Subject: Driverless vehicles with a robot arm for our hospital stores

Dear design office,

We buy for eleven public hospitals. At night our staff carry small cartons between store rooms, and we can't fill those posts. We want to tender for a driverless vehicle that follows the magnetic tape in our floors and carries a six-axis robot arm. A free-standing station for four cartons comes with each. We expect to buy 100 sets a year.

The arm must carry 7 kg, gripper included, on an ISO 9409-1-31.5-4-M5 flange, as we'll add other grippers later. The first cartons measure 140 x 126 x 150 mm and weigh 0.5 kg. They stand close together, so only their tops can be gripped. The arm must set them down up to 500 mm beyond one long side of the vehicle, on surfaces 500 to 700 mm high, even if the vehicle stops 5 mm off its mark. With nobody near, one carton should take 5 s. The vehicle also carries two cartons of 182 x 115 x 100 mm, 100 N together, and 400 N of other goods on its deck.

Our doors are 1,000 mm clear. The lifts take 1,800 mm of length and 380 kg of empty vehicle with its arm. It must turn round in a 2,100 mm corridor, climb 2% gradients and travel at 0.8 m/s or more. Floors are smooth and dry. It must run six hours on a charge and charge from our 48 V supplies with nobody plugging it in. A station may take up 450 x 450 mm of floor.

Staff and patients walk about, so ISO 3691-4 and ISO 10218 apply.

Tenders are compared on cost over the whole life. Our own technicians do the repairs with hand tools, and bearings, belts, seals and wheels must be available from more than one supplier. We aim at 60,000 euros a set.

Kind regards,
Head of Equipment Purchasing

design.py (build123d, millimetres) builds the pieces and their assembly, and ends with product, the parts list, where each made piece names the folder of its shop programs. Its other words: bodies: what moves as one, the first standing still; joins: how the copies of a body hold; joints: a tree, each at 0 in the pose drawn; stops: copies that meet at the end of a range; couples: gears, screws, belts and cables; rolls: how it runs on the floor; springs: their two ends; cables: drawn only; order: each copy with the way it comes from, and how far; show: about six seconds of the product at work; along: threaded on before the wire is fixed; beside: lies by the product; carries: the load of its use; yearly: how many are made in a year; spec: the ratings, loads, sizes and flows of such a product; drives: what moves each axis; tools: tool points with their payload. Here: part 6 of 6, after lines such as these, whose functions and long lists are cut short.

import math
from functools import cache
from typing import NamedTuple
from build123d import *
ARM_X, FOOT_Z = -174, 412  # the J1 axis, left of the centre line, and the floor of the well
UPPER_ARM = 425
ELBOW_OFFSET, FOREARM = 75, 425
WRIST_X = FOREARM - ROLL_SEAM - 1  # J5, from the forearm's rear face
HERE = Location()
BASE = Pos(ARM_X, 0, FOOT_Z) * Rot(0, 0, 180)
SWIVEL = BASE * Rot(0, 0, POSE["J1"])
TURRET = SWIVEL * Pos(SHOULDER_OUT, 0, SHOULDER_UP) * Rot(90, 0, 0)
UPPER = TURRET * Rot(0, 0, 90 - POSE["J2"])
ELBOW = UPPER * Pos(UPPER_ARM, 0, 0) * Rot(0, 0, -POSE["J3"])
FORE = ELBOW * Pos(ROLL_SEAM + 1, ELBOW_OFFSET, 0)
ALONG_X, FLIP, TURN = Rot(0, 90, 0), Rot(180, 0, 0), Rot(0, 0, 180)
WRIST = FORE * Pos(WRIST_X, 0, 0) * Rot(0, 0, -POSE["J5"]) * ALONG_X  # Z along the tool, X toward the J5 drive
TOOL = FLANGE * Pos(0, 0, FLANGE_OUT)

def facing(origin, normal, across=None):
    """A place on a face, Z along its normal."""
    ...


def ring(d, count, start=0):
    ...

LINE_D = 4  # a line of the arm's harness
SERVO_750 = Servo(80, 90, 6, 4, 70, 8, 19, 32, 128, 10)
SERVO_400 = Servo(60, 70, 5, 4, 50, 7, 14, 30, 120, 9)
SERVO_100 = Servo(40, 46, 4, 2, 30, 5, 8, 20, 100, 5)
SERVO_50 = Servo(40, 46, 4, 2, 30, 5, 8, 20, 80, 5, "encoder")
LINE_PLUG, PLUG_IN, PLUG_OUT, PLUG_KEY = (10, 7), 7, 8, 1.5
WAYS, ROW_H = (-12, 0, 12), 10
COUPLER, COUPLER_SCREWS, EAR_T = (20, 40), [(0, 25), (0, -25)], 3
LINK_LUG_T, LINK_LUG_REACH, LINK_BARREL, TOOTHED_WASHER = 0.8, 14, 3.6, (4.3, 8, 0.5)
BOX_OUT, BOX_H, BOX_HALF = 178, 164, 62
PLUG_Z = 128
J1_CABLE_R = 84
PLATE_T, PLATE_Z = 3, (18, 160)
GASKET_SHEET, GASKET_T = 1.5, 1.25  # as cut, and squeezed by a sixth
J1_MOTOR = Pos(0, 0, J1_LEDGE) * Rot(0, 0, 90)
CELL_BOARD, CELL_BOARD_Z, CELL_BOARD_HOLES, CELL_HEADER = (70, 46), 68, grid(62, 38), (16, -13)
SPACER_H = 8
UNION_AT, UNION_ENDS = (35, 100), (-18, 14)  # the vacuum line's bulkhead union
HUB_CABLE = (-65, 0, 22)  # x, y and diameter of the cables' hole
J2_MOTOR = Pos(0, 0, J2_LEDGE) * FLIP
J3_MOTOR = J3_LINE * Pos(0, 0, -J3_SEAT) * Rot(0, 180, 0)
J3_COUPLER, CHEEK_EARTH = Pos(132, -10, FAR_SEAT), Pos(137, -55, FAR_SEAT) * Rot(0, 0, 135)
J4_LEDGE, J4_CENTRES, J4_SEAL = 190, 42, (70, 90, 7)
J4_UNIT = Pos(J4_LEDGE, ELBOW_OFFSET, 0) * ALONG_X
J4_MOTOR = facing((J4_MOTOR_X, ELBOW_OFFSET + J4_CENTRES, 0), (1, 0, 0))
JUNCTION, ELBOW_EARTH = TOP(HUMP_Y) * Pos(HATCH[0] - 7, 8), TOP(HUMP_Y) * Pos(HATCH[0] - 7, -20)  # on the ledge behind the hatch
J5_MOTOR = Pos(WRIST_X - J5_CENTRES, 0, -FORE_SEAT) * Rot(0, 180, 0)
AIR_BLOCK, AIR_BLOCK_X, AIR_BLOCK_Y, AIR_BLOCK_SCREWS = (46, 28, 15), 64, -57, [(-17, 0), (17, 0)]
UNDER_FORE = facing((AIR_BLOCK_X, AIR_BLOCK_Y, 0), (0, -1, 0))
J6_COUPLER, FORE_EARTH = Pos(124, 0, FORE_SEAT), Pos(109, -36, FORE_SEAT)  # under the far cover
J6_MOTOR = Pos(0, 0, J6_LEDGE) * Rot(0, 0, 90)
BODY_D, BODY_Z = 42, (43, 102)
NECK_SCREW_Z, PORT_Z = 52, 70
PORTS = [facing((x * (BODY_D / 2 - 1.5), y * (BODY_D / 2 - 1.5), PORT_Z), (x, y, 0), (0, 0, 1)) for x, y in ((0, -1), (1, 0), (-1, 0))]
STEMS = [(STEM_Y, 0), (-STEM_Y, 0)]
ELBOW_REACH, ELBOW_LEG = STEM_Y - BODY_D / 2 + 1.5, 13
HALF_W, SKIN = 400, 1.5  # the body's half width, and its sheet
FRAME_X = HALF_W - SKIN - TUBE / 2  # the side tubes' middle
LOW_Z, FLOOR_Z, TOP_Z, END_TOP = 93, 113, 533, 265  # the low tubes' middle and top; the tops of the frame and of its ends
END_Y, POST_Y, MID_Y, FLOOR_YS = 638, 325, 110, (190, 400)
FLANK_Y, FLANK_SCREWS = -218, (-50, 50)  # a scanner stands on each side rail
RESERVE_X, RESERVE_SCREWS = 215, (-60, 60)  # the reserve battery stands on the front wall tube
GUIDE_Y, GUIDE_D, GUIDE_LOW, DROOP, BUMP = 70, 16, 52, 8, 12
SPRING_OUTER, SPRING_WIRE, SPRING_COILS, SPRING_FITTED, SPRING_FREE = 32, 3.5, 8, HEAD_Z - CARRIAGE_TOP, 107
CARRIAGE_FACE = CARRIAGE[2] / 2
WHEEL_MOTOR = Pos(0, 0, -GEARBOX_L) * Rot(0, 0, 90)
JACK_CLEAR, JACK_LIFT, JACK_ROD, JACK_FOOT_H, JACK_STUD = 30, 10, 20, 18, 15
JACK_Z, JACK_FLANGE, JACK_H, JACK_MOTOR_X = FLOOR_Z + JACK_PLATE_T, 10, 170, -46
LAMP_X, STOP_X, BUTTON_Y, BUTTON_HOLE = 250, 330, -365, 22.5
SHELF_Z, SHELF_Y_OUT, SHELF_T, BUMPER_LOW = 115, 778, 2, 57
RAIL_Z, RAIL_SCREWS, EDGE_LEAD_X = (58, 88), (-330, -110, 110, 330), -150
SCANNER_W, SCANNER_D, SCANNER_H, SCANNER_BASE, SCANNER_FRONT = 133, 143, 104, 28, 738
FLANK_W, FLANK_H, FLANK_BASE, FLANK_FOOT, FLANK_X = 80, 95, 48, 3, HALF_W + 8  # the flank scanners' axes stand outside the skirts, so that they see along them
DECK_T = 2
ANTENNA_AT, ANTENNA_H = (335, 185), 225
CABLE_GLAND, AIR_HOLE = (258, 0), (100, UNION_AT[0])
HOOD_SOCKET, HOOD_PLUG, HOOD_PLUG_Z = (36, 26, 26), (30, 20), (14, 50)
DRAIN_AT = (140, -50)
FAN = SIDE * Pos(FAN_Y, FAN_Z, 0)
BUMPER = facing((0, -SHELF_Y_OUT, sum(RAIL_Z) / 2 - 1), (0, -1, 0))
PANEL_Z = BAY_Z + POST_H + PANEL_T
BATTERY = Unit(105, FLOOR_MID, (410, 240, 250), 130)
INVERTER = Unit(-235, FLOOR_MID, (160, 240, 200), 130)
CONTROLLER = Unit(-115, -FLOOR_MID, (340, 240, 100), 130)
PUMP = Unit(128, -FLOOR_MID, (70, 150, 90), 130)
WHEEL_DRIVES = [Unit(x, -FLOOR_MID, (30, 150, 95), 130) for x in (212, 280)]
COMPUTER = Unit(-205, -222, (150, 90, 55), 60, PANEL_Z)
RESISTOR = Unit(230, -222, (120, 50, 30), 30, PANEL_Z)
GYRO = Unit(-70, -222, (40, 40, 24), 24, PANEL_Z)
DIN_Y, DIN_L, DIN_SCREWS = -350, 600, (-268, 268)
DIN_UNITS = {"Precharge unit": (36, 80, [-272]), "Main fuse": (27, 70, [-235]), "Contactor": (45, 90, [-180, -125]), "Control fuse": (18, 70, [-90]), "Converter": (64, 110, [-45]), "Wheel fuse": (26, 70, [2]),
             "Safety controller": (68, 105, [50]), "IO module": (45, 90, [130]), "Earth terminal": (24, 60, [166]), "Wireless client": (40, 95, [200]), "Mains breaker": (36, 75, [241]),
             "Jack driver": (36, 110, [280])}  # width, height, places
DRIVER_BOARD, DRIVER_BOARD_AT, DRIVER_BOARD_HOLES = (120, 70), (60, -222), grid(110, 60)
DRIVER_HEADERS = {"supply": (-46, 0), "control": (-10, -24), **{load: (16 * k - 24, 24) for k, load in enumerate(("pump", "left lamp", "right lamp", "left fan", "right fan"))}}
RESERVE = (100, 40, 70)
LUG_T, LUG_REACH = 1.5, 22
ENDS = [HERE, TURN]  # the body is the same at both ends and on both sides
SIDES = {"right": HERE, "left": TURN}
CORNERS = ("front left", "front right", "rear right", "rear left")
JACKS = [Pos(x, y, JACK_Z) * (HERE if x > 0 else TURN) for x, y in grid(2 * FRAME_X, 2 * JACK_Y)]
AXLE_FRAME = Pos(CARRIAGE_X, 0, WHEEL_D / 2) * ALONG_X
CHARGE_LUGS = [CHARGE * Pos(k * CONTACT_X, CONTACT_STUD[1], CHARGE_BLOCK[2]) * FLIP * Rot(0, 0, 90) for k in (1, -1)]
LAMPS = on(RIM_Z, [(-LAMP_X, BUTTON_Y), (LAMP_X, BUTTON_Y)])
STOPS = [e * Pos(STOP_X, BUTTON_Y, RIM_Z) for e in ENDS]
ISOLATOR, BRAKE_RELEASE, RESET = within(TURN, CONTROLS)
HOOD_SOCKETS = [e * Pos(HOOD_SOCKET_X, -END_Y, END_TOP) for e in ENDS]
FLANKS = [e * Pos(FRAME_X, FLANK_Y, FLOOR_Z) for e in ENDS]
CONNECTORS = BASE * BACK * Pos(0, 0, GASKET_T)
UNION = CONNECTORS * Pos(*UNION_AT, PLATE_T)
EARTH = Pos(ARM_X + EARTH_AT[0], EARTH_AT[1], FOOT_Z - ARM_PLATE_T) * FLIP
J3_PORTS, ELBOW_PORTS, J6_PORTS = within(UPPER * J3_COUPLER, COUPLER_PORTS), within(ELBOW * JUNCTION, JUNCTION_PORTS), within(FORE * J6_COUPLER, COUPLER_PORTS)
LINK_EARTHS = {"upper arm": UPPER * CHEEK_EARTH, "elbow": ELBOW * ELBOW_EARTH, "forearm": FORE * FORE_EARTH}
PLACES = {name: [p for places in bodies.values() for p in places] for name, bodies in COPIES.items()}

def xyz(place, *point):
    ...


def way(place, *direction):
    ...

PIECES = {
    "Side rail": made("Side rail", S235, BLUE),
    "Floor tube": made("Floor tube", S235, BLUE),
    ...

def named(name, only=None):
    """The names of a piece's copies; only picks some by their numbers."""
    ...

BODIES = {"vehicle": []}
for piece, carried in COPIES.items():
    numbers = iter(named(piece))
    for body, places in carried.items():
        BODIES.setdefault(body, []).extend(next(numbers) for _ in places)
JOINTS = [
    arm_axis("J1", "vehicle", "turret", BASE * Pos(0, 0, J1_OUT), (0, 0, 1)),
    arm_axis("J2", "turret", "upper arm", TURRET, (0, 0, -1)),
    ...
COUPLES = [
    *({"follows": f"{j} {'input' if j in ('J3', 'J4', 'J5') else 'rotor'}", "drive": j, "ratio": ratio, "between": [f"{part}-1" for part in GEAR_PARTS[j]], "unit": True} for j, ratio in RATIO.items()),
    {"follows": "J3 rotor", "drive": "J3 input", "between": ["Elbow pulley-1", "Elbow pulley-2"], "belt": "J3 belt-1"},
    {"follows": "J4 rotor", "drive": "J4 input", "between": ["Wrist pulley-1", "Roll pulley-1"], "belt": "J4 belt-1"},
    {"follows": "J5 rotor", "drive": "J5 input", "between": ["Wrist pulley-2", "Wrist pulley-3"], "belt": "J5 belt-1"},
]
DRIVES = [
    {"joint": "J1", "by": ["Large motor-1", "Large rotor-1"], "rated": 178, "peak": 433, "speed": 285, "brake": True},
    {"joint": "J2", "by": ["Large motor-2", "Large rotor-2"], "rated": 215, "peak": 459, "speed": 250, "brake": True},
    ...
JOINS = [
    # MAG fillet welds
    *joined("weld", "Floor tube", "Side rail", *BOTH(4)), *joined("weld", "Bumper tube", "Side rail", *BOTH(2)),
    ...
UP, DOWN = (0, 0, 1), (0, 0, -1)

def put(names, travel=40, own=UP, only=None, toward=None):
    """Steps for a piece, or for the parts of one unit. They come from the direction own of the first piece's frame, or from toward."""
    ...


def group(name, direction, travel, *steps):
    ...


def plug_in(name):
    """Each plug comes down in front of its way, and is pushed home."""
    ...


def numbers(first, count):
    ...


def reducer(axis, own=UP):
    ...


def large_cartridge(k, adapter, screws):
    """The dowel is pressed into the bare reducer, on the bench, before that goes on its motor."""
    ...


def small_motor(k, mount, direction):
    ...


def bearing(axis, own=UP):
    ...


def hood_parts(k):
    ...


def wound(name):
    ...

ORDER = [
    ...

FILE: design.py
    *put("Connector gasket"), *group("connector plate", way(CONNECTORS), 60, put("Connector plate"), put("Air union"), put("Union nut"), put("Board spacer", only=numbers(5, 4)), put("Cell board"), put("Board screw", only=numbers(5, 4)), put("Arm socket"), put("Socket screw")),
    *put("Connector screw"), *put("Arm plug"),
    *large_cartridge(1, "Base adapter", "J1 flange screw"), *put("J1 seal", 40, DOWN), *put("Turret hub", 60), *put("J1 washer"), *put("J1 output screw", 60), *put("Turret dowel"),
    *put("Turret", 40, (0, 1, 0)), *put("Turret screw", 240), *put("Mark screw"), *large_cartridge(2, "Large adapter", "Large flange screw"), *put("Shoulder ring", 60, DOWN), *put("J2 wave washer"),
    *group("upper arm", way(UPPER, *DOWN), 200, put("Upper arm"), put("J2 seal", 40, DOWN),
           group("J3 gear", way(UPPER, *DOWN), 90, reducer("J3"), put("Large plug", only=[3]), put("Elbow pulley", 40, DOWN, [2]), put("Elbow set screw", only=[2])), put("J3 flange screw", 60), put("Elbow ring", 60),
           group("J3 motor", way(UPPER, *DOWN), 180, put("Elbow motor plate"), put(["J3 motor", "J3 rotor"], 50, DOWN), put("J3 motor screw", 130), put("Elbow pulley", only=[1]), put("Elbow set screw", only=[1])),
           put("J3 plate screw", 60), wound("J3 belt")),
    *put("Output washer"), *put("Large output screw", 60),
    *group("elbow", way(ELBOW), 160, put("Elbow housing"), put("J3 dowel", 40, DOWN), put("J3 seal", 40, DOWN)), *put("J3 washer", 130), *put("J3 output screw", 130), *put("J3 wave washer"),
    *group("far cheek", way(UPPER), 80, put("Far cheek"), bearing("J2", DOWN)), *put("Bridge washer", 80), *put("Bridge bolt", 80),
    *group("elbow journal", way(UPPER), 80, put("Elbow journal"), bearing("J3", DOWN)), *put("Journal screw", 60),
    *group("J4 gear", way(ELBOW * J4_UNIT), 110, reducer("J4"), put("Roll pulley"), put("Roll set screw")), *put("J4 flange screw", 70), *put("J4 seal", 40, DOWN), *put("Guard tube", 100),
    *put("Bracket shim"), *small_motor(1, "Roll motor bracket", way(ELBOW, 0, 1, 0)), *put("Bracket screw"), *wound("J4 belt"),
    *group("forearm", way(FORE, 1, 0, 0), 40, put("Forearm"), put("J4 sleeve", 40, DOWN)), *put("J4 output screw", 280), *put("Forearm plug", 160), *put("J5 seal", 60),
    *put("Wrist housing", 140, toward=way(FORE, 1, 0, 0)), *group("J5 gear", way(FORE, *DOWN), 50, reducer("J5"), put("Small plug", only=[1]), put("Wrist pulley", 40, DOWN, [3]), put("Wrist set screw", only=[3])), *put("J5 flange screw"),
    *put("J5 output screw", 110), *put("J5 wave washer"), *group("trunnion", way(FORE), 40, put("Trunnion"), bearing("J5", DOWN)), *put("Trunnion screw"),
    *small_motor(2, "Wrist motor plate", way(FORE, *DOWN)), *put("J5 plate screw"), *wound("J5 belt"),
    *group("J6 drive", way(WRIST), 140, put("Wrist adapter"), put("Wrist pilot ring"), put(["J6 motor", "J6 rotor"], 40, DOWN), put("Small motor screw", 90, only=(5, 6)),
           put("Wrist face ring", 40, DOWN), reducer("J6"), put("J6 shaft screw"), put("Small plug", only=[2])),
    *put("J6 flange screw", 70), *put("Tool flange"), *put("J6 output screw"), *put("J6 seal", 40, DOWN),
    *put("Coupler"), *put("Junction"), *put("Coupler screw"), *put("Toothed washer"), *put("Link lug"), *put("Link earth screw"),
    *plug_in("Line plug"), *plug_in("Bus plug"),
    *put("Wrist cap", 40, DOWN), *put("Cap screw"), *put("Near forearm cover", 40, DOWN), *put("Far forearm cover"), *put("Forearm cover screw"), *put("Air block"), *put("Air block screw"),
    *put("Hump cover", 50, (0, 1, 0)), *put("Hump screw"), *put("Near shoulder cover", 40, DOWN), *put("Near elbow cover", 40, DOWN), *put("Far shoulder cover"), *put("Far elbow cover"), *put("Cheek cover screw"),
    # tool
    *put("Tool pin"), *put("Tool adapter"), *put("Tool screw", 70), *put("Tool body"), *put("Neck screw"), *put("Air fitting"), *put("Air elbow"), *put("Tool plate"), *put("Tool plate screw"), *put("Suction stem"), *put("Suction cup"),
    # covers
    *put("Isolator", 80), *put("Reset button", 80), *put("Brake release", 80), *put("Panel nut", 65, only=numbers(5, 3)), *put("Hood socket"), *put("Hood socket screw"), *put("Hood plug", 20),
    *put("Reserve battery", 80), *put("Reserve screw", 80),
    *group("right side", (1, 0, 0), 80, put("Side cover", only=[1]), put("Side grip", 40, (1, 0, 0)), put("Fan", 40, DOWN, [1]), put("Fan screw", only=numbers(1, 4))),
    *group("left side", (-1, 0, 0), 80, put("Side cover", only=[2]), put("Fan", 40, DOWN, [2]), put("Fan screw", only=numbers(5, 4))), *put("Side screw"),
    *group("front hood", (0, -1, 0), 460, put("Front hood"), hood_parts(1), put("Lamp"), put("Stop collar", only=[1]), put("Stop button", 60, only=[1]), put("Panel nut", 60, only=(1, 2, 3))),
    *group("rear hood", (0, 1, 0), 460, put("Rear hood"), hood_parts(2), put("Stop collar", only=[2]), put("Stop button", 60, only=[2]), put("Panel nut", 60, only=[4])),
    *put("Hood screw"), *put("Carton"), *put("Held carton"),
    *group("station", (-1, 0, 0), 100, put("Station floor"), put("Station nut"), put("Station shell", 60, (1, -1, 0), [1]), put("Station shell", 60, (1, -1, 0), [2]),
           group("bins", UP, 130, put("Station top"), put("Station bin", 40, DOWN)), put("Station lock nut"), put("Station foot", 70, DOWN)),
]

# Supply rails
#   48 V, 100 A: battery > main fuse > isolator > both contactors in series > inverter (62 A), and > wheel fuse (50 A) > the two wheel drives (15 A, 45 A peak) and the jack driver (4 x 3 A);
#     all return to the battery by the inverter's minus stud. The precharge unit bridges the second contactor with 10 ohm: for 0.5 s, 5 A at most fill the 10 mF behind it; then that contactor closes and the relay opens.
#   Charging: contacts > their studs and lugs > the battery's charge port, which is dead until the charger is found.
#   230 V, 13 A: inverter > mains breaker > arm controller > arm cable > base socket > one power and brake cable to each of the six motors (750 W 14 A peak, 400 W 8 A, 100 W 2.6 A, 50 W 2 A; brakes 24 V).
#   Earth: inverter, arm controller and the frame's own screw meet at the earth terminal. Each motor's line has an earth core. Base, turret and wrist are earthed by their motors' bare seats;
#     upper arm, elbow and forearm each have an earth screw on bare metal, with a toothed washer and a wire to the earth cores at their coupler. The covers carry 24 V parts only.
#   24 V, 15 A, ahead of the contactors: isolator > control fuse > converter > computer, safety controller, I/O module, wireless client, driver board, and the logic, encoders and brakes of arm controller, wheel drives and jack driver.
#     With the converter dead, the reserve battery feeds this rail at the safety controller while the brake release is pushed; a contact in the release's own cable switches it on.
#   5 V encoder bus: base socket > cell board (3.6 V backup, a year with the isolator off) > J1 > J2 > J3 > J4 > J5 > J6.
# Wheel motors, their brakes and encoders hang on the wheel drives, which share the braking resistor; the jacks, their brakes and limit switches on the jack driver.
# The driver board switches lamps, fans and the vacuum pump's motor for the I/O module, which has a lead of its own to the pump's release valve and vacuum switch.
# Stop buttons, the four scanners, safety edges, reset, brake release, the jacks' limit switches and the arm controller's safe position output go to the safety controller.
#   It has a lead to each contactor's coil, to the precharge relay, to the arm controller, to each wheel drive and to the jack driver's enable. A hood's stop button and lamps hang on one plug; pulling it is a stop.
#   A scanner brings arm, wheels and jacks to a braked, monitored standstill and leaves the power on. A stop button or an edge brakes them, then takes their torque off and drops both contactors.
#   The four fields close all round the vehicle, up to its skirts. At a station they reach 3.2 m and enclose the station's shadow; once one has been entered there, full speed needs a reset.
#   After a reset nothing moves until the fields are clear. The jacks go down only with all four fields clear.
#   The arm has its full speed only with all four jacks down and all four fields clear, and 250 mm/s otherwise.
#   At long reach the arm controller caps speed and torque. Until a tipping test has set these caps, the arm stays at 250 mm/s in service.
#   The wheels turn only with all four jacks up and the arm stowed: at a standstill, and with its tool inside the vehicle's outline.
#   The brake release frees the wheels, one axis or the jacks while it is pushed, with the contactors open; the vehicle then sinks on to its wheels against the shorted jack motors. With a flat battery a key winds the jacks up.
# Gyro, tape sensors, wheel drives, arm controller, I/O module and wireless client talk to the computer. The vacuum line runs from the pump through the base's union, the arm and a recoil hose to the cups.
# The caps of the J1, J2, J4 and J5 motors are keyed plugs. The J3 and J6 motors lie out of reach, so they have fixed leads, which run to a coupler under a cover; the wrist's harness parts at the elbow's junction.
# In the arm a motor's line is a sleeved bundle of single wires, 0.5 mm2 a phase. The ties that hold the cables to the frame and at each end of a twisting run are left off


def at(body, frame, *points):
    return [(body, Vector(xyz(frame, *p))) for p in points]


def car(*points):
    return at("vehicle", HERE, *points)


def cable(d, corners, finish="black rubber", bend=3.3):
    """A cable along straight runs, with a bend of some diameters' radius at each corner."""
    spots = [p for _, p in corners]
    runs = [(b - a).normalized() for a, b in zip(spots, spots[1:])]
    wanted = [0, *(max(bend * d * math.tan(math.radians(a.get_angle(b)) / 2), d) for a, b in zip(runs, runs[1:])), 0]
    through = [(corners[0][0], spots[0], runs[0])]
    for k in range(1, len(spots) - 1):
        reach = wanted[k] * min(1, *(0.98 * (spots[k + i] - spots[k]).length / (wanted[k] + wanted[k + i]) for i in (-1, 1)))
        through += [(corners[k][0], spots[k] - runs[k - 1] * reach, runs[k - 1]), (corners[k][0], spots[k] + runs[k] * reach, runs[k])]
    through.append((corners[-1][0], spots[-1], runs[-1]))
    return {"d": d, "finish": finish, "through": [[body, [round(v, 2) for v in p], [round(v, 4) for v in along]] for body, p, along in through]}


def alongside(corners, side):
    """A line that keeps its place in a bundle; side is its offset at the start."""
    spots = [p for _, p in corners]
    runs = [(b - a).normalized() for a, b in zip(spots, spots[1:])]
    out = [(corners[0][0], spots[0] + side)]
    for (body, p), a, b in zip(corners[1:], runs, runs[1:] + runs[-1:]):
        slip = side.dot(b) / (1 + a.dot(b))
        out.append((body, p + side - a * slip))
        side = side - (a + b) * slip
    return out

def lane(corners, k):
    """The k-th of seven lines that lie side by side in the arm's harness."""
    spots = [p for _, p in corners]
    out = alongside(corners, Plane((0, 0, 0), x_dir=(0, 1, 0), z_dir=spots[1] - spots[0]).from_local_coords(([(0, 0)] + ring(2 * LINE_D + 0.3, 6))[k]))
    if len(out) >= len(TO_JOURNAL):  # along the J2 motor the lines are tied flat to its flank, 7 mm clear of the journal that turns round them
        for index in (len(TO_JOURNAL) - 2, len(TO_JOURNAL) - 1):
            height = (TURRET.inverse() * Pos(spots[index])).position.Z
            out[index] = at("turret", TURRET, (-(SERVO_750.frame + LINE_D) / 2 - 0.3, (FLAT_ORDER.index(k) - 2.5) * (LINE_D + 0.2), height))[0]
    return out


def coil(frame, d, pitch, turns):
    """The corners of a recoil hose about Z, six to a turn."""
    return [tuple(xyz(frame, x, y, pitch * k / 6)) for k, (x, y) in enumerate(ring(d / math.cos(math.radians(30)), 6) * turns)]


def cap(axis, which, face, lead=16, aside=(0, 0, 0)):
    """The last run into a motor's cable cap, square to one of its faces."""
    body, frame, m = MOTORS[axis]
    middle, size = m.cap_box(which)
    spot = middle + Vector(*(f * s / 2 for f, s in zip(face, size))) + Vector(aside)
    return at(body, frame, tuple(spot + Vector(face) * lead), tuple(spot))


def fixed_lead(axis, face, lead):
    """The lead of a motor's wider cap, from the cap on."""
    m = MOTORS[axis][2]
    return cap(axis, m.wide, face, lead, ((m.cap_box(m.wide)[1].X - LINE_D - 1) / 2, 0, 0))[::-1]


def out_of(body, port, lead=14):
    """The first run of a line from its plug."""
    return at(body, port, (0, 0, PLUG_OUT), (0, 0, PLUG_OUT + lead))


def into(*port):
    return out_of(*port)[::-1]


def earth_wire(body, lead, frame, *points):
    """From a link's earth lug to the tab of its coupler."""
    z = TOOTHED_WASHER[2] + LINK_BARREL / 2 + 0.1
    return cable(2.4, at(body, LINK_EARTHS[body], (LINK_LUG_REACH, 0, z), (LINK_LUG_REACH + lead, 0, z)) + at(body, frame, *points), GREEN)


def round_j1(r, z, *angles):
    return [(r * math.cos(math.radians(a)), r * math.sin(math.radians(a)), z) for a in angles]


def wire(d, start, end, *via, finish="black rubber"):
    """A cable in the vehicle, from terminal to terminal; it leaves each along that place's Z."""
    lead = (0, 0, 3.3 * d + 3)
    return cable(d, at("vehicle", start, (0, 0, 0), lead) + car(*via) + at("vehicle", end, lead, (0, 0, 0)), finish)


def din(name, x, side=1, k=0, row=35):
    """A terminal on a rail module's rear (1) or front (-1) shoulder."""
    _, h, places = DIN_UNITS[name]
    return Pos(places[k] + x, DIN_Y + row * side, PANEL_Z + 0.65 * h)


def header(name):
    return Pos(*DRIVER_BOARD_AT, PANEL_Z + SPACER_H + 1.6) * Pos(DRIVER_HEADERS[name])


def behind(place, depth, x=0):
    return place * Pos(x, 0, -depth) * FLIP


RED, GREEN, AIR = "red rubber", "green rubber", "dark grey plastic"
SOCKET_BACK, CELL_FACE, CELL_HEADER_Z = -BOX_OUT - GASKET_T - PLATE_T + 14, -BOX_OUT - GASKET_T + SPACER_H + 1.6, CELL_BOARD_Z - CELL_HEADER[1]
MOTORS = {"J1": ("vehicle", BASE * J1_MOTOR, SERVO_750), "J2": ("turret", TURRET * J2_MOTOR, SERVO_750), "J3": ("upper arm", UPPER * J3_MOTOR, SERVO_400),
          "J4": ("elbow", ELBOW * J4_MOTOR, SERVO_100), "J5": ("forearm", FORE * J5_MOTOR, SERVO_100), "J6": ("wrist", WRIST * J6_MOTOR, SERVO_50),
          **{side: (f"{side} carriage", e * AXLE_FRAME * Pos(0, 0, -CARRIAGE_FACE) * WHEEL_MOTOR, SERVO_400) for side, e in SIDES.items()}}
OUTER, FRONT, REAR = (0, 1, 0), (0, 0, 1), (0, 0, -1)  # faces of a cap
# The harness: a rolling loop round the J1 reducer, then through the hollow journals and the J4 reducer.
TO_TURRET = (at("vehicle", BASE, (SOCKET_BACK, 0, PLUG_Z), (-J1_CABLE_R, 0, PLUG_Z - 6), (-J1_CABLE_R, 0, 190), *round_j1(83, 190, 215, 250, 285, 320), *round_j1(83, 186, 365))
             + at("turret", SWIVEL, *round_j1(83, 228, 362), *round_j1(80, 228, 315, 280, 245), (-66, -40, 222), (HUB_CABLE[0], 0, 222), (HUB_CABLE[0], 0, 290)))
TO_JOURNAL = TO_TURRET + at("turret", TURRET, (-110, -45, 10), (-47, 0, 8), (-47, 0, 110))
TO_UPPER = TO_JOURNAL + at("turret", TURRET, (0, 0, 110)) + at("upper arm", UPPER, (50, -18, 110), (130, -22, 96))
TO_ELBOW = TO_UPPER + at("upper arm", UPPER, (260, -34, 96), (370, -15, 96), (UPPER_ARM, 0, 96), (UPPER_ARM, 0, 62)) + at("elbow", ELBOW, (0, 0, 10), (12, 50, 4))
# The wrist's three lines and the vacuum tube lie in a loose coil under the J4 motor before they enter the guard tube. They are tied only at the junction and in the forearm,
# so J4's 270 degrees are spread over 0.9 m: 300 degrees a metre, where the lines are rated for 360.
LOOP_R, LOOP_X, LOOP_PITCH, LOOP_TURNS, LOOP_STEP = 29, 44, 13, 3.75, 30
LOOP_AXIS = ELBOW * Pos(LOOP_X, ELBOW_OFFSET - LOOP_R, 0) * ALONG_X
LOOP = [xyz(Rot(0, 0, -a), LOOP_R / math.cos(math.radians(LOOP_STEP / 2)), 0, LOOP_PITCH * a / 360) for a in range(LOOP_STEP // 2, round(360 * LOOP_TURNS) - LOOP_STEP, LOOP_STEP)]
TO_FORE = (at("elbow", LOOP_AXIS, (LOOP_R, 34, -2), *LOOP, (0, LOOP_R, LOOP_PITCH * LOOP_TURNS + 4)) + at("elbow", ELBOW, (J4_LEDGE, ELBOW_OFFSET, 0)) + at("forearm", FORE, (4, 0, 0)))
WRIST_AIR, WRIST_J5, WRIST_BUS, WRIST_J6 = (alongside(TO_FORE, Vector(way(ELBOW, x, 0, z))) for x, z in ring(1.5 * LINE_D, 4))
FLAT_ORDER = (3, 2, 4, 0, 1, 5)
BUS = lane(TO_ELBOW, 1)
J2_BOW = [(-12, -64, 108), (44, -64, 106), (58, -26, 98)]  # the encoder line's slack for J2, under the far shoulder cover
# The J6 motor's two leads lie in a loose coil round the trunnion, under the far cover. They are held only at their plugs and at the motor, and the coil draws in as J5 goes back
J5_COIL, J5_COIL_D, J5_COIL_PITCH = Pos(WRIST_X, 0, 65) * Rot(0, 0, 240), (72, 62), 4.5
J6_POWER, J6_BUS = (coil(J5_COIL, d, J5_COIL_PITCH, 2) for d in J5_COIL_D)
# The recoil hose hangs on the forearm's far side and has over 1 m of tube; J5 at -120 and a full turn of J6 draw it out to 600
RECOIL = coil(facing((78, -25, 102), (1, 0, 0), (0, -1, 0)), 26, 4.5, 10)
ARM_CABLES = [
    # power and brakes
    cable(6, at("vehicle", BASE, (SOCKET_BACK, -10, PLUG_Z - 8), (-125, -10, PLUG_Z - 8)) + cap("J1", "power", OUTER, 30)),
    cable(LINE_D, lane(TO_TURRET, 6) + at("turret", TURRET, (-60, -62, 0)) + cap("J2", "power", FRONT, 28)),
    cable(LINE_D, lane(TO_UPPER, 5)[:-1] + into("upper arm", J3_PORTS[1])),
    cable(LINE_D, fixed_lead("J3", REAR, 78) + into("upper arm", J3_PORTS[4])[1:]),
    cable(LINE_D, lane(TO_ELBOW, 4) + at("elbow", ELBOW, (24, 86, 22)) + cap("J4", "power", (-1, 0, 0), 24)),
    *(cable(LINE_D, lane(TO_ELBOW, k) + into("elbow", port, 17)) for k, port in zip((0, 3), ELBOW_PORTS[1:])),
    cable(LINE_D, out_of("elbow", ELBOW_PORTS[4], 26) + WRIST_J5 + at("forearm", FORE, (28, 1.5, -2.5)) + cap("J5", "power", (1, 0, 0), 18)),
    cable(LINE_D, out_of("elbow", ELBOW_PORTS[5], 25) + WRIST_J6 + at("forearm", FORE, (27, -2, 3), (27, -4, 62), (70, -2, 62)) + into("forearm", J6_PORTS[1])),
    cable(LINE_D, out_of("forearm", J6_PORTS[4], 11) + at("forearm", FORE, *J6_POWER[:9], (WRIST_X - 2, -5, 71)) + cap("J6", "power", FRONT, 14), bend=3.5),
    # earth
    earth_wire("upper arm", 4.5, UPPER * J3_COUPLER, (-8, -COUPLER[1] / 2, 2.5)),
    earth_wire("elbow", 9, ELBOW * JUNCTION, (23, -28, -26), (15, -12, -26), (15, -12, EAR_T - 2 * ROW_H)),
    earth_wire("forearm", 9, FORE * J6_COUPLER, (8, -COUPLER[1] / 2, 2.5)),
    # encoder bus
    cable(LINE_D, at("vehicle", BASE, (SOCKET_BACK, 12, PLUG_Z - 8), (-135, 12, PLUG_Z - 8), (-135, CELL_HEADER[0], CELL_HEADER_Z), (CELL_FACE, CELL_HEADER[0], CELL_HEADER_Z))),
    cable(LINE_D, at("vehicle", BASE, (CELL_FACE, -CELL_HEADER[0], CELL_HEADER_Z), (-130, -CELL_HEADER[0], CELL_HEADER_Z)) + cap("J1", "encoder", OUTER, 30, (-5, 0, 0))),
    cable(LINE_D, cap("J1", "encoder", OUTER, 32, (5, 0, 0))[::-1] + BUS[2:len(TO_JOURNAL)] + cap("J2", "encoder", REAR, 26, (-5, 0, 0))),
    cable(LINE_D, cap("J2", "encoder", REAR, 26, (5, 0, 0))[::-1] + at("upper arm", UPPER, *J2_BOW) + into("upper arm", J3_PORTS[0])),
    *(cable(LINE_D, cap("J3", "encoder", REAR, 49, (x, 0, 0))[::-1] + into("upper arm", port, 8)) for x, port in ((3, J3_PORTS[3]), (-3, J3_PORTS[5]))),
    cable(LINE_D, out_of("upper arm", J3_PORTS[2]) + at("upper arm", UPPER, (100, -2, 108), (150, -14, 106)) + BUS[len(TO_UPPER):] + at("elbow", ELBOW, (18, 94, 24)) + cap("J4", "encoder", (-1, 0, 0))),
    cable(LINE_D, cap("J4", "encoder", REAR, 14)[::-1] + into("elbow", ELBOW_PORTS[0], 10)),
    cable(LINE_D, out_of("elbow", ELBOW_PORTS[3], 21) + WRIST_BUS + at("forearm", FORE, (24, 4, 2)) + cap("J5", "encoder", (1, 0, 0), 22)),
    cable(LINE_D, cap("J5", "encoder", REAR, 19)[::-1] + into("forearm", J6_PORTS[2])),
    cable(LINE_D, fixed_lead("J6", FRONT, 35) + at("forearm", FORE, (WRIST_X - 9, 7, 71), *J6_BUS[7::-1]) + into("forearm", J6_PORTS[5], 11), bend=3.5),
    # vacuum
    cable(LINE_D, at("vehicle", UNION, (0, 0, UNION_ENDS[0]), (0, 0, -48)) + lane(TO_ELBOW, 2)[1:] + at("elbow", ELBOW, (18, 72, -10), (18, 102, -38), (47, 102, -37)) + WRIST_AIR
          + at("forearm", FORE, (27, -4, -2), (28, -34, 0), (AIR_BLOCK_X, -34, 0), (AIR_BLOCK_X, AIR_BLOCK_Y, 0)), AIR),
    cable(LINE_D, at("forearm", FORE * UNDER_FORE, (0, 0, AIR_BLOCK[2] + 7), (0, 0, 38)) + at("forearm", FORE, (AIR_BLOCK_X, -90, 80), *RECOIL, (135, -70, 92)) + at("flange", TOOL * PORTS[0], (0, 0, 40), (0, 0, 15)), "clear"),
    *(cable(LINE_D, at("flange", TOOL, (x, y, PORT_Z + ELBOW_LEG), (x, y, BODY_Z[1] - 8)), AIR) for x, y in STEMS),
]
DRIVE_1, DRIVE_2 = WHEEL_DRIVES
HIGH, LOW = 402, 330  # the two cable levels, over and under the arm tubes
SCANNER_PLUGS = [e * facing((0, SCANNER_D - SCANNER_FRONT, SHELF_Z + 60), (0, 1, 0)) for e in ENDS]
EDGE_LEADS = [e * BUMPER * Pos(EDGE_LEAD_X, 0, 5) * FLIP for e in ENDS]
TAPE_PLUGS = [e * facing((40, 15 - END_Y, 58), (0, 1, 0)) for e in ENDS]
FAN_LEADS = [e * FAN * Pos(-40, -50, -SKIN - 25) * FLIP for e in ENDS]
CONTACT_LUGS = [p * Pos(LUG_REACH, 0, 4) * ALONG_X for p in CHARGE_LUGS]
JACK_LEADS = [j * Pos(JACK_MOTOR_X, 0, JACK_H) for j in JACKS]
FLANK_LEADS = [p * facing((FLANK_X - FRAME_X - FLANK_W / 2, 0, 30), (-1, 0, 0)) for p in FLANKS]
HOOD_WAYS = (-9, 0, 9)  # left lamp, right lamp, stop button
TO_SOCKET = [[p * facing((x, HOOD_SOCKET[1] / 2, 8), (0, 1, 0)) for x in HOOD_WAYS] for p in HOOD_SOCKETS]
TO_PLUG = [[p * Pos(x, 0, HOOD_PLUG_Z[1]) for x in HOOD_WAYS] for p in HOOD_SOCKETS]
VEHICLE_CABLES = [
    # 48 V
    wire(11, BATTERY.port(-150, 195, -1), din("Main fuse", 0), (-235, -150, LOW), finish=RED),
    wire(11, din("Main fuse", 0, -1), behind(ISOLATOR, 60, -6), (-235, -385, HIGH), (66, -385, HIGH), (66, 470, HIGH), (136, 540, 290), finish=RED),
    wire(11, behind(ISOLATOR, 60, 6), din("Contactor", 8), (124, 540, 290), (54, 470, HIGH), (54, -200, HIGH), (-172, -315, HIGH), finish=RED),
    wire(11, din("Contactor", -12, -1), din("Contactor", 12, -1, 1), finish=RED),
    wire(11, din("Contactor", 0, 1, 1), INVERTER.port(20, 60, -1), (-125, -150, LOW - 16), (-165, 50, LOW - 16), (-165, 50, 176), finish=RED),
    wire(11, BATTERY.port(-165, 60, -1), INVERTER.port(58, 60, -1)),
    wire(8, INVERTER.port(40, 95, -1), DRIVE_1.port(-6, 74), (-100, 110, 211), (150, 20, 211), (150, -130, 205)),
    wire(8, DRIVE_1.port(0, 30, -1), DRIVE_2.port(0, 30, -1)),
    wire(8, din("Contactor", 14, 1, 1), din("Wheel fuse", 0), (-111, -315, 380), (2, -315, 380), finish=RED),
    wire(8, din("Wheel fuse", 0, -1), DRIVE_1.port(0, 48, -1), (2, -442, 316), (212, -442, 250), (212, -442, 166), finish=RED),
    wire(8, DRIVE_1.port(8, 39, -1), DRIVE_2.port(-8, 39, -1), finish=RED),
    wire(5, din("Contactor", -2, -1, 1, 28), din("Precharge unit", 10, -1), (-127, -378, 380), (-262, -378, 380), finish=RED),
    wire(5, din("Precharge unit", 10), din("Contactor", -14, 1, 1), (-262, -298, 376), (-139, -298, 376), finish=RED),
    wire(5, din("Wheel fuse", 8, -1, row=28), din("Jack driver", -12, -1), (10, -378, 390), (268, -378, 390), finish=RED),
    wire(5, DRIVE_2.port(9, 28, -1), din("Jack driver", 12, -1), (305, -430, 170), (305, -430, 345)),
    wire(6, din("Contactor", -12), din("Control fuse", 0), (-192, -286, 365), (-90, -286, 365), finish=RED),
    wire(6, din("Control fuse", 0, -1), din("Converter", 6, -1), (-90, -385, 335), finish=RED),
    wire(6, BATTERY.port(-120, 205, -1), din("Converter", -8), (-53, -200, LOW + 8)),
    *(wire(8, lug, BATTERY.port(x, 80), (lug.position.X, lug.position.Y - 30, 196), finish=finish) for lug, x, finish in zip(CONTACT_LUGS, (-160, -130), (RED, "black rubber"))),
    # arm
    wire(9, INVERTER.port(-40, 150, -1), din("Mains breaker", 0), (-275, 136, 332), (241, 60, 323)),
    wire(9, din("Mains breaker", 0, -1), CONTROLLER.port(120, 75, -1), (241, -454, 322), (241, -454, 193)),
    wire(4, EARTH * Pos(LUG_REACH, 0, 3) * ALONG_X, din("Earth terminal", -6), (30, -60, 344), (160, -160, 344), (160, -315, 344), finish=GREEN),
    wire(4, INVERTER.port(-20, 150, -1), din("Earth terminal", 6), (-255, 153, 322), (172, 40, 322), (172, -315, 322), finish=GREEN),
    wire(4, CONTROLLER.port(138, 40, -1), din("Earth terminal", 0, -1), (166, -437, 230), (166, -437, 296), finish=GREEN),
    cable(22, at("vehicle", CONNECTORS, (0, PLUG_Z, PLATE_T + 80)) + car((CABLE_GLAND[0], 0, FOOT_Z + PLUG_Z), (CABLE_GLAND[0], 0, 322), (0, 0, 322), (0, 0, 178)) + at("vehicle", CONTROLLER.port(115, 62), (0, 0, 0))),
    wire(LINE_D, PUMP.port(-20, 40), UNION * Pos(0, 0, UNION_ENDS[1]), (108, -145, 158), (108, -145, 290), (*AIR_HOLE, 290), (*AIR_HOLE, FOOT_Z + UNION_AT[1]), finish=AIR),
    cable(12, car((*DRAIN_AT, FOOT_Z - 26), (*DRAIN_AT, 40)), AIR),  # the well's drain hose
    # wheels
    *(cable(d, cap(side, which, OUTER, up)[::-1] + car((x, y, 139 + up), (drive.x + offset, y, 139 + up)) + at("vehicle", drive.port(offset, 23 + up), (0, 0, 0)))
      for side, drive, k in (("right", DRIVE_1, 1), ("left", DRIVE_2, -1)) for which, d, x, y, up, offset in (("power", 7, 62 * k, -128 + 8 * k, 30 - 4 * k, -6), ("encoder", 5, 30 * k, -140 + 6 * k, 48 - 4 * k, 7))),
    wire(5, DRIVE_2.port(-6, 78), RESISTOR.port(40, 15), (274, -152, 196), (270, -152, 256)),
    # jacks
    wire(6, din("Jack driver", -4, -1), JACK_LEADS[0], (276, -450, 350), (-300, -480, 350)),
    wire(6, din("Jack driver", 4, -1), JACK_LEADS[1]),
    wire(6, din("Jack driver", 10), JACK_LEADS[2], (340, -280, 345), (340, -150, HIGH), (340, 150, HIGH), (332, 480, 335)),
    wire(6, din("Jack driver", 2), JACK_LEADS[3], (282, -150, HIGH), (282, 150, HIGH), (282, 200, 380), (-300, 480, 380)),
    wire(5, din("Jack driver", -6), din("IO module", 0), (274, -296, 364), (130, -296, 364)),
    # 24 V
    *(wire(4, din(a, x, -1), din(b, y, -1)) for a, x, b, y in (("Converter", 22, "Safety controller", -28), ("Safety controller", 28, "IO module", -15), ("IO module", 15, "Wireless client", -10))),
    wire(5, din("Converter", 8), COMPUTER.port(50, 30, -1), (-60, -292, 332), (-110, -292, 271)),
    wire(5, din("Converter", 22), header("supply"), (14, -222, 332)),
    wire(5, din("Converter", 15, row=42), din("Jack driver", -2, row=42), (-30, -308, 392), (278, -308, 392)),
    wire(5, din("Converter", -22), CONTROLLER.port(60, 80), (-100, -270, 332), (-112, -152, 300), (-55, -150, 262)),
    wire(5, din("Converter", 28, 1, row=28), DRIVE_1.port(-6, 60), (-10, -290, 345), (196, -154, 320), (196, -154, 178)),
    wire(5, DRIVE_1.port(8, 76, -1), DRIVE_2.port(-8, 76, -1)),
    wire(5, din("IO module", -10), header("control"), (50, -246, 319)),
    wire(5, facing((RESERVE_X - 15, RESERVE[1] / 2 - END_Y, END_TOP + 35), (0, 1, 0)), din("Safety controller", 9, -1, row=42)),
    wire(4, header("pump"), PUMP.port(10, 75), (36, -155, 268), (138, -155, 268), (138, -155, 191)),
    wire(5, din("IO module", 18), PUMP.port(-8, 72), (120, -152, 319), (120, -152, 190)),
    *(wire(4, header(name), socket, (header(name).position.X, -198, 384), (socket.position.X, -300, 384), (socket.position.X, -450, 384)) for name, socket in zip(("left lamp", "right lamp"), TO_SOCKET[0])),
    *(wire(4, way_in, behind(lamp, 22), (way_in.position.X, -600, 375), (lamp.position.X, BUTTON_Y - 20, 465)) for way_in, lamp in zip(TO_PLUG[0], LAMPS)),
    wire(4, header("right fan"), FAN_LEADS[0], (100, -198, 300), (335, -150, 300), (335, 140, 300)),
    wire(4, header("left fan"), FAN_LEADS[1], (84, -198, 308), (-110, -150, 306), (-320, -150, 306)),
    # safety
    *(wire(5, behind(stop, 45), ways[2], xyz(stop, 0, -25, -100), xyz(ways[2], 20, 35, 50)) for stop, ways in zip(STOPS, TO_PLUG)),
    wire(5, TO_SOCKET[0][2], din("Safety controller", 16, -1), (100, -450, 372), (66, -385, 372)),
    wire(5, TO_SOCKET[1][2], din("Safety controller", -28), (-60, 460, HIGH), (-10, 200, HIGH), (-10, -150, HIGH), (-10, -180, 385), (22, -315, 385)),
    *(wire(5, behind(button, 45), din("Safety controller", 28, row=row), (button.position.X, 560, 300), (x, 470, HIGH), (x, -200, HIGH), (78, DIN_Y + row, HIGH - 20)) for button, x, row in ((RESET, 204, 30), (BRAKE_RELEASE, 188, 41))),
    wire(5, din("Jack driver", -13), din("Safety controller", 22, row=28), (267, -322, 372), (72, -322, 372)),
    wire(7, SCANNER_PLUGS[0], din("Safety controller", 2, -1), (30, -450, 340)),
    wire(7, SCANNER_PLUGS[1], din("Safety controller", -16), (0, 480, HIGH), (10, 150, HIGH), (10, -150, HIGH), (34, -280, 370)),
    wire(5, FLANK_LEADS[0], din("Safety controller", 20, row=42), (348, FLANK_Y, 352), (70, -250, 352)),
    wire(5, FLANK_LEADS[1], din("Safety controller", -22, row=42), (-348, -FLANK_Y, 340), (-348, -150, 340), (28, -250, 352)),
    wire(4, EDGE_LEADS[0], din("Safety controller", -12, -1), (EDGE_LEAD_X, -690, 64), (EDGE_LEAD_X, -590, 64), (-100, -470, 300)),
    wire(4, EDGE_LEADS[1], din("Safety controller", 16), (-EDGE_LEAD_X, 690, 64), (-EDGE_LEAD_X, 590, 64), (130, 460, HIGH), (130, -150, HIGH), (80, -280, 370)),
    wire(4, din("Safety controller", -20, -1), din("Contactor", -14, -1, 1), (30, -402, 362), (-139, -402, 362)),
    wire(4, din("Safety controller", -20, -1, row=42), din("Contactor", 12, -1, row=42), (30, -408, 354), (-168, -408, 354)),
    wire(4, din("Safety controller", -28, -1, row=42), din("Precharge unit", -8, -1), (22, -414, 346), (-280, -414, 346)),
    wire(5, din("Safety controller", 4), DRIVE_1.port(6, 78), (170, -270, 329), (218, -160, 300), (218, -160, 194)),
    wire(5, din("Safety controller", 10, row=42), DRIVE_2.port(6, 78), (170, -262, 336), (286, -160, 300), (286, -160, 194)),
    wire(5, din("Safety controller", -6), CONTROLLER.port(90, 80), (-25, -260, 322), (-25, -149, 300)),
    wire(5, CONTROLLER.port(76, 80), din("Safety controller", -11, row=42), (-39, -149, 306), (-39, -252, 330)),
    # data
    wire(5, COMPUTER.port(55, 22), GYRO.port(0, 12), (-110, -140, 258)),
    wire(5, COMPUTER.port(30, 22), CONTROLLER.port(-60, 80)),
    wire(5, COMPUTER.port(10, 40), DRIVE_2.port(8, 50), (-150, -142, 290), (300, -142, 290), (300, -160, 166)),
    wire(5, DRIVE_1.port(0, 65, -1), DRIVE_2.port(0, 65, -1)),
    wire(5, COMPUTER.port(20, 42, -1), din("Wireless client", -8), (-185, -292, 346), (-100, -280, 346), (192, -280, 346)),
    wire(5, COMPUTER.port(-10, 42, -1), din("IO module", 10), (-215, -292, 356), (-100, -270, 356), (140, -270, 356)),
    wire(5, TAPE_PLUGS[0], COMPUTER.port(-55, 25, -1), (90, -560, 150), (-300, -440, 262), (-296, -292, 262)),
    wire(5, TAPE_PLUGS[1], COMPUTER.port(-55, 42), (-90, 560, 150), (-128, 440, 300), (-128, 140, 300), (-260, -60, 295)),
    wire(3, din("Wireless client", 10), behind(Pos(*ANTENNA_AT, TOP_Z + DECK_T), 16), (210, -315, 380), (320, -150, HIGH), (320, ANTENNA_AT[1], HIGH)),
]
CABLES = ARM_CABLES + VEHICLE_CABLES

OVER_BIN, IN_BIN = {"J1": 7.6, "J2": -5.8, "J3": 17.4, "J5": -11.6, "J6": 0.6}, {"J2": 0.6, "J3": 26.6, "J5": -27.2}
OVER_RACK, ON_RACK = {"J1": -149.1, "J2": -49.6, "J3": 49.3, "J5": 0.3, "J6": -66.1}, {"J2": -45.4, "J3": 67.1, "J5": -21.7}
JACKS_DOWN, JACKS_UP = ({f"{corner} jack": out for corner in CORNERS} for out in (JACK_CLEAR, 0))

product = {
    "name": "Mobile manipulator with a six-axis 7 kg arm",
    "yearly": 100,
    "pieces": PIECES,
    "bodies": BODIES,
    "joins": JOINS,
    "joints": JOINTS,
    "stops": [s for k, side in enumerate(SIDES) for s in ({"joint": f"{side} suspension", "at": -DROOP, "between": [f"Guide bush-{4 * k + 1}", f"Tie bar-{k + 1}"]},
                                                         {"joint": f"{side} suspension", "at": BUMP, "between": [f"Guide bush-{4 * k + 3}", f"Guide shaft-{2 * k + 1}"]})],
    "couples": COUPLES,
    "drives": DRIVES,
    "tools": [{"on": "Tool flange-1", "at": xyz(TOOL), "payload_kg": 7}],
    "springs": [{"copy": name, "from": [f"{side} carriage", xyz(p)], "to": ["vehicle", xyz(p, 0, 0, SPRING_FITTED)]} for name, p, side in zip(named("Spring"), PLACES["Spring"], ("right", "right", "left", "left"))],
    "rolls": {"along": [0, -1, 0], "wheels": [[f"{side} wheel", f"Tread-{k}"] for k, side in enumerate(SIDES, 1)] + [[f"{corner} roll", f"Caster wheel-{k}"] for k, corner in enumerate(CORNERS, 1)]},
    "beside": [c for name in PLACES if name.startswith("Station") for c in named(name)],
    "cables": CABLES,
    "order": ORDER,
    "show": [
        {"move": JACKS_DOWN, "seconds": 1.2},
        {"move": OVER_BIN, "seconds": 0.4},
        {"move": IN_BIN, "seconds": 0.4},
        {"move": OVER_BIN, "seconds": 0.4},
        {"move": {"J1": 35, "J2": -35, "J3": 15, "J4": 70, "J5": -45, "J6": 120}, "seconds": 0.9},  # turn the carton's label up
        {"move": {**OVER_RACK, "J4": 0}, "seconds": 1.4},
        {"move": ON_RACK, "seconds": 0.4},  # here the arm is stowed
        {"move": JACKS_UP, "seconds": 1.2},
        {"move": {"roll": 400}, "seconds": 1.1},
    ],
    "carries": [{"on": ["Nest-1", "Nest-2"], "newtons": 100}, {"on": ["Deck-1"], "newtons": 400}],
    "spec": {"grams": 301000, "volts": 48, "run_hours": 6, "mates": [["Tool flange-1", "PCD 31.5"]],
             # 0.7 bar under the room's pressure: the two cups hold 80 N, sixteen times the carton's weight
             "flows": [{"of": "air", "bar": 0.7, "in": xyz(TOOL * p, ELBOW_LEG - 1, 0, ELBOW_REACH), "out": xyz(TOOL * PORTS[0], 0, 0, 14), "bore": 2} for p in PORTS[1:]]},
}
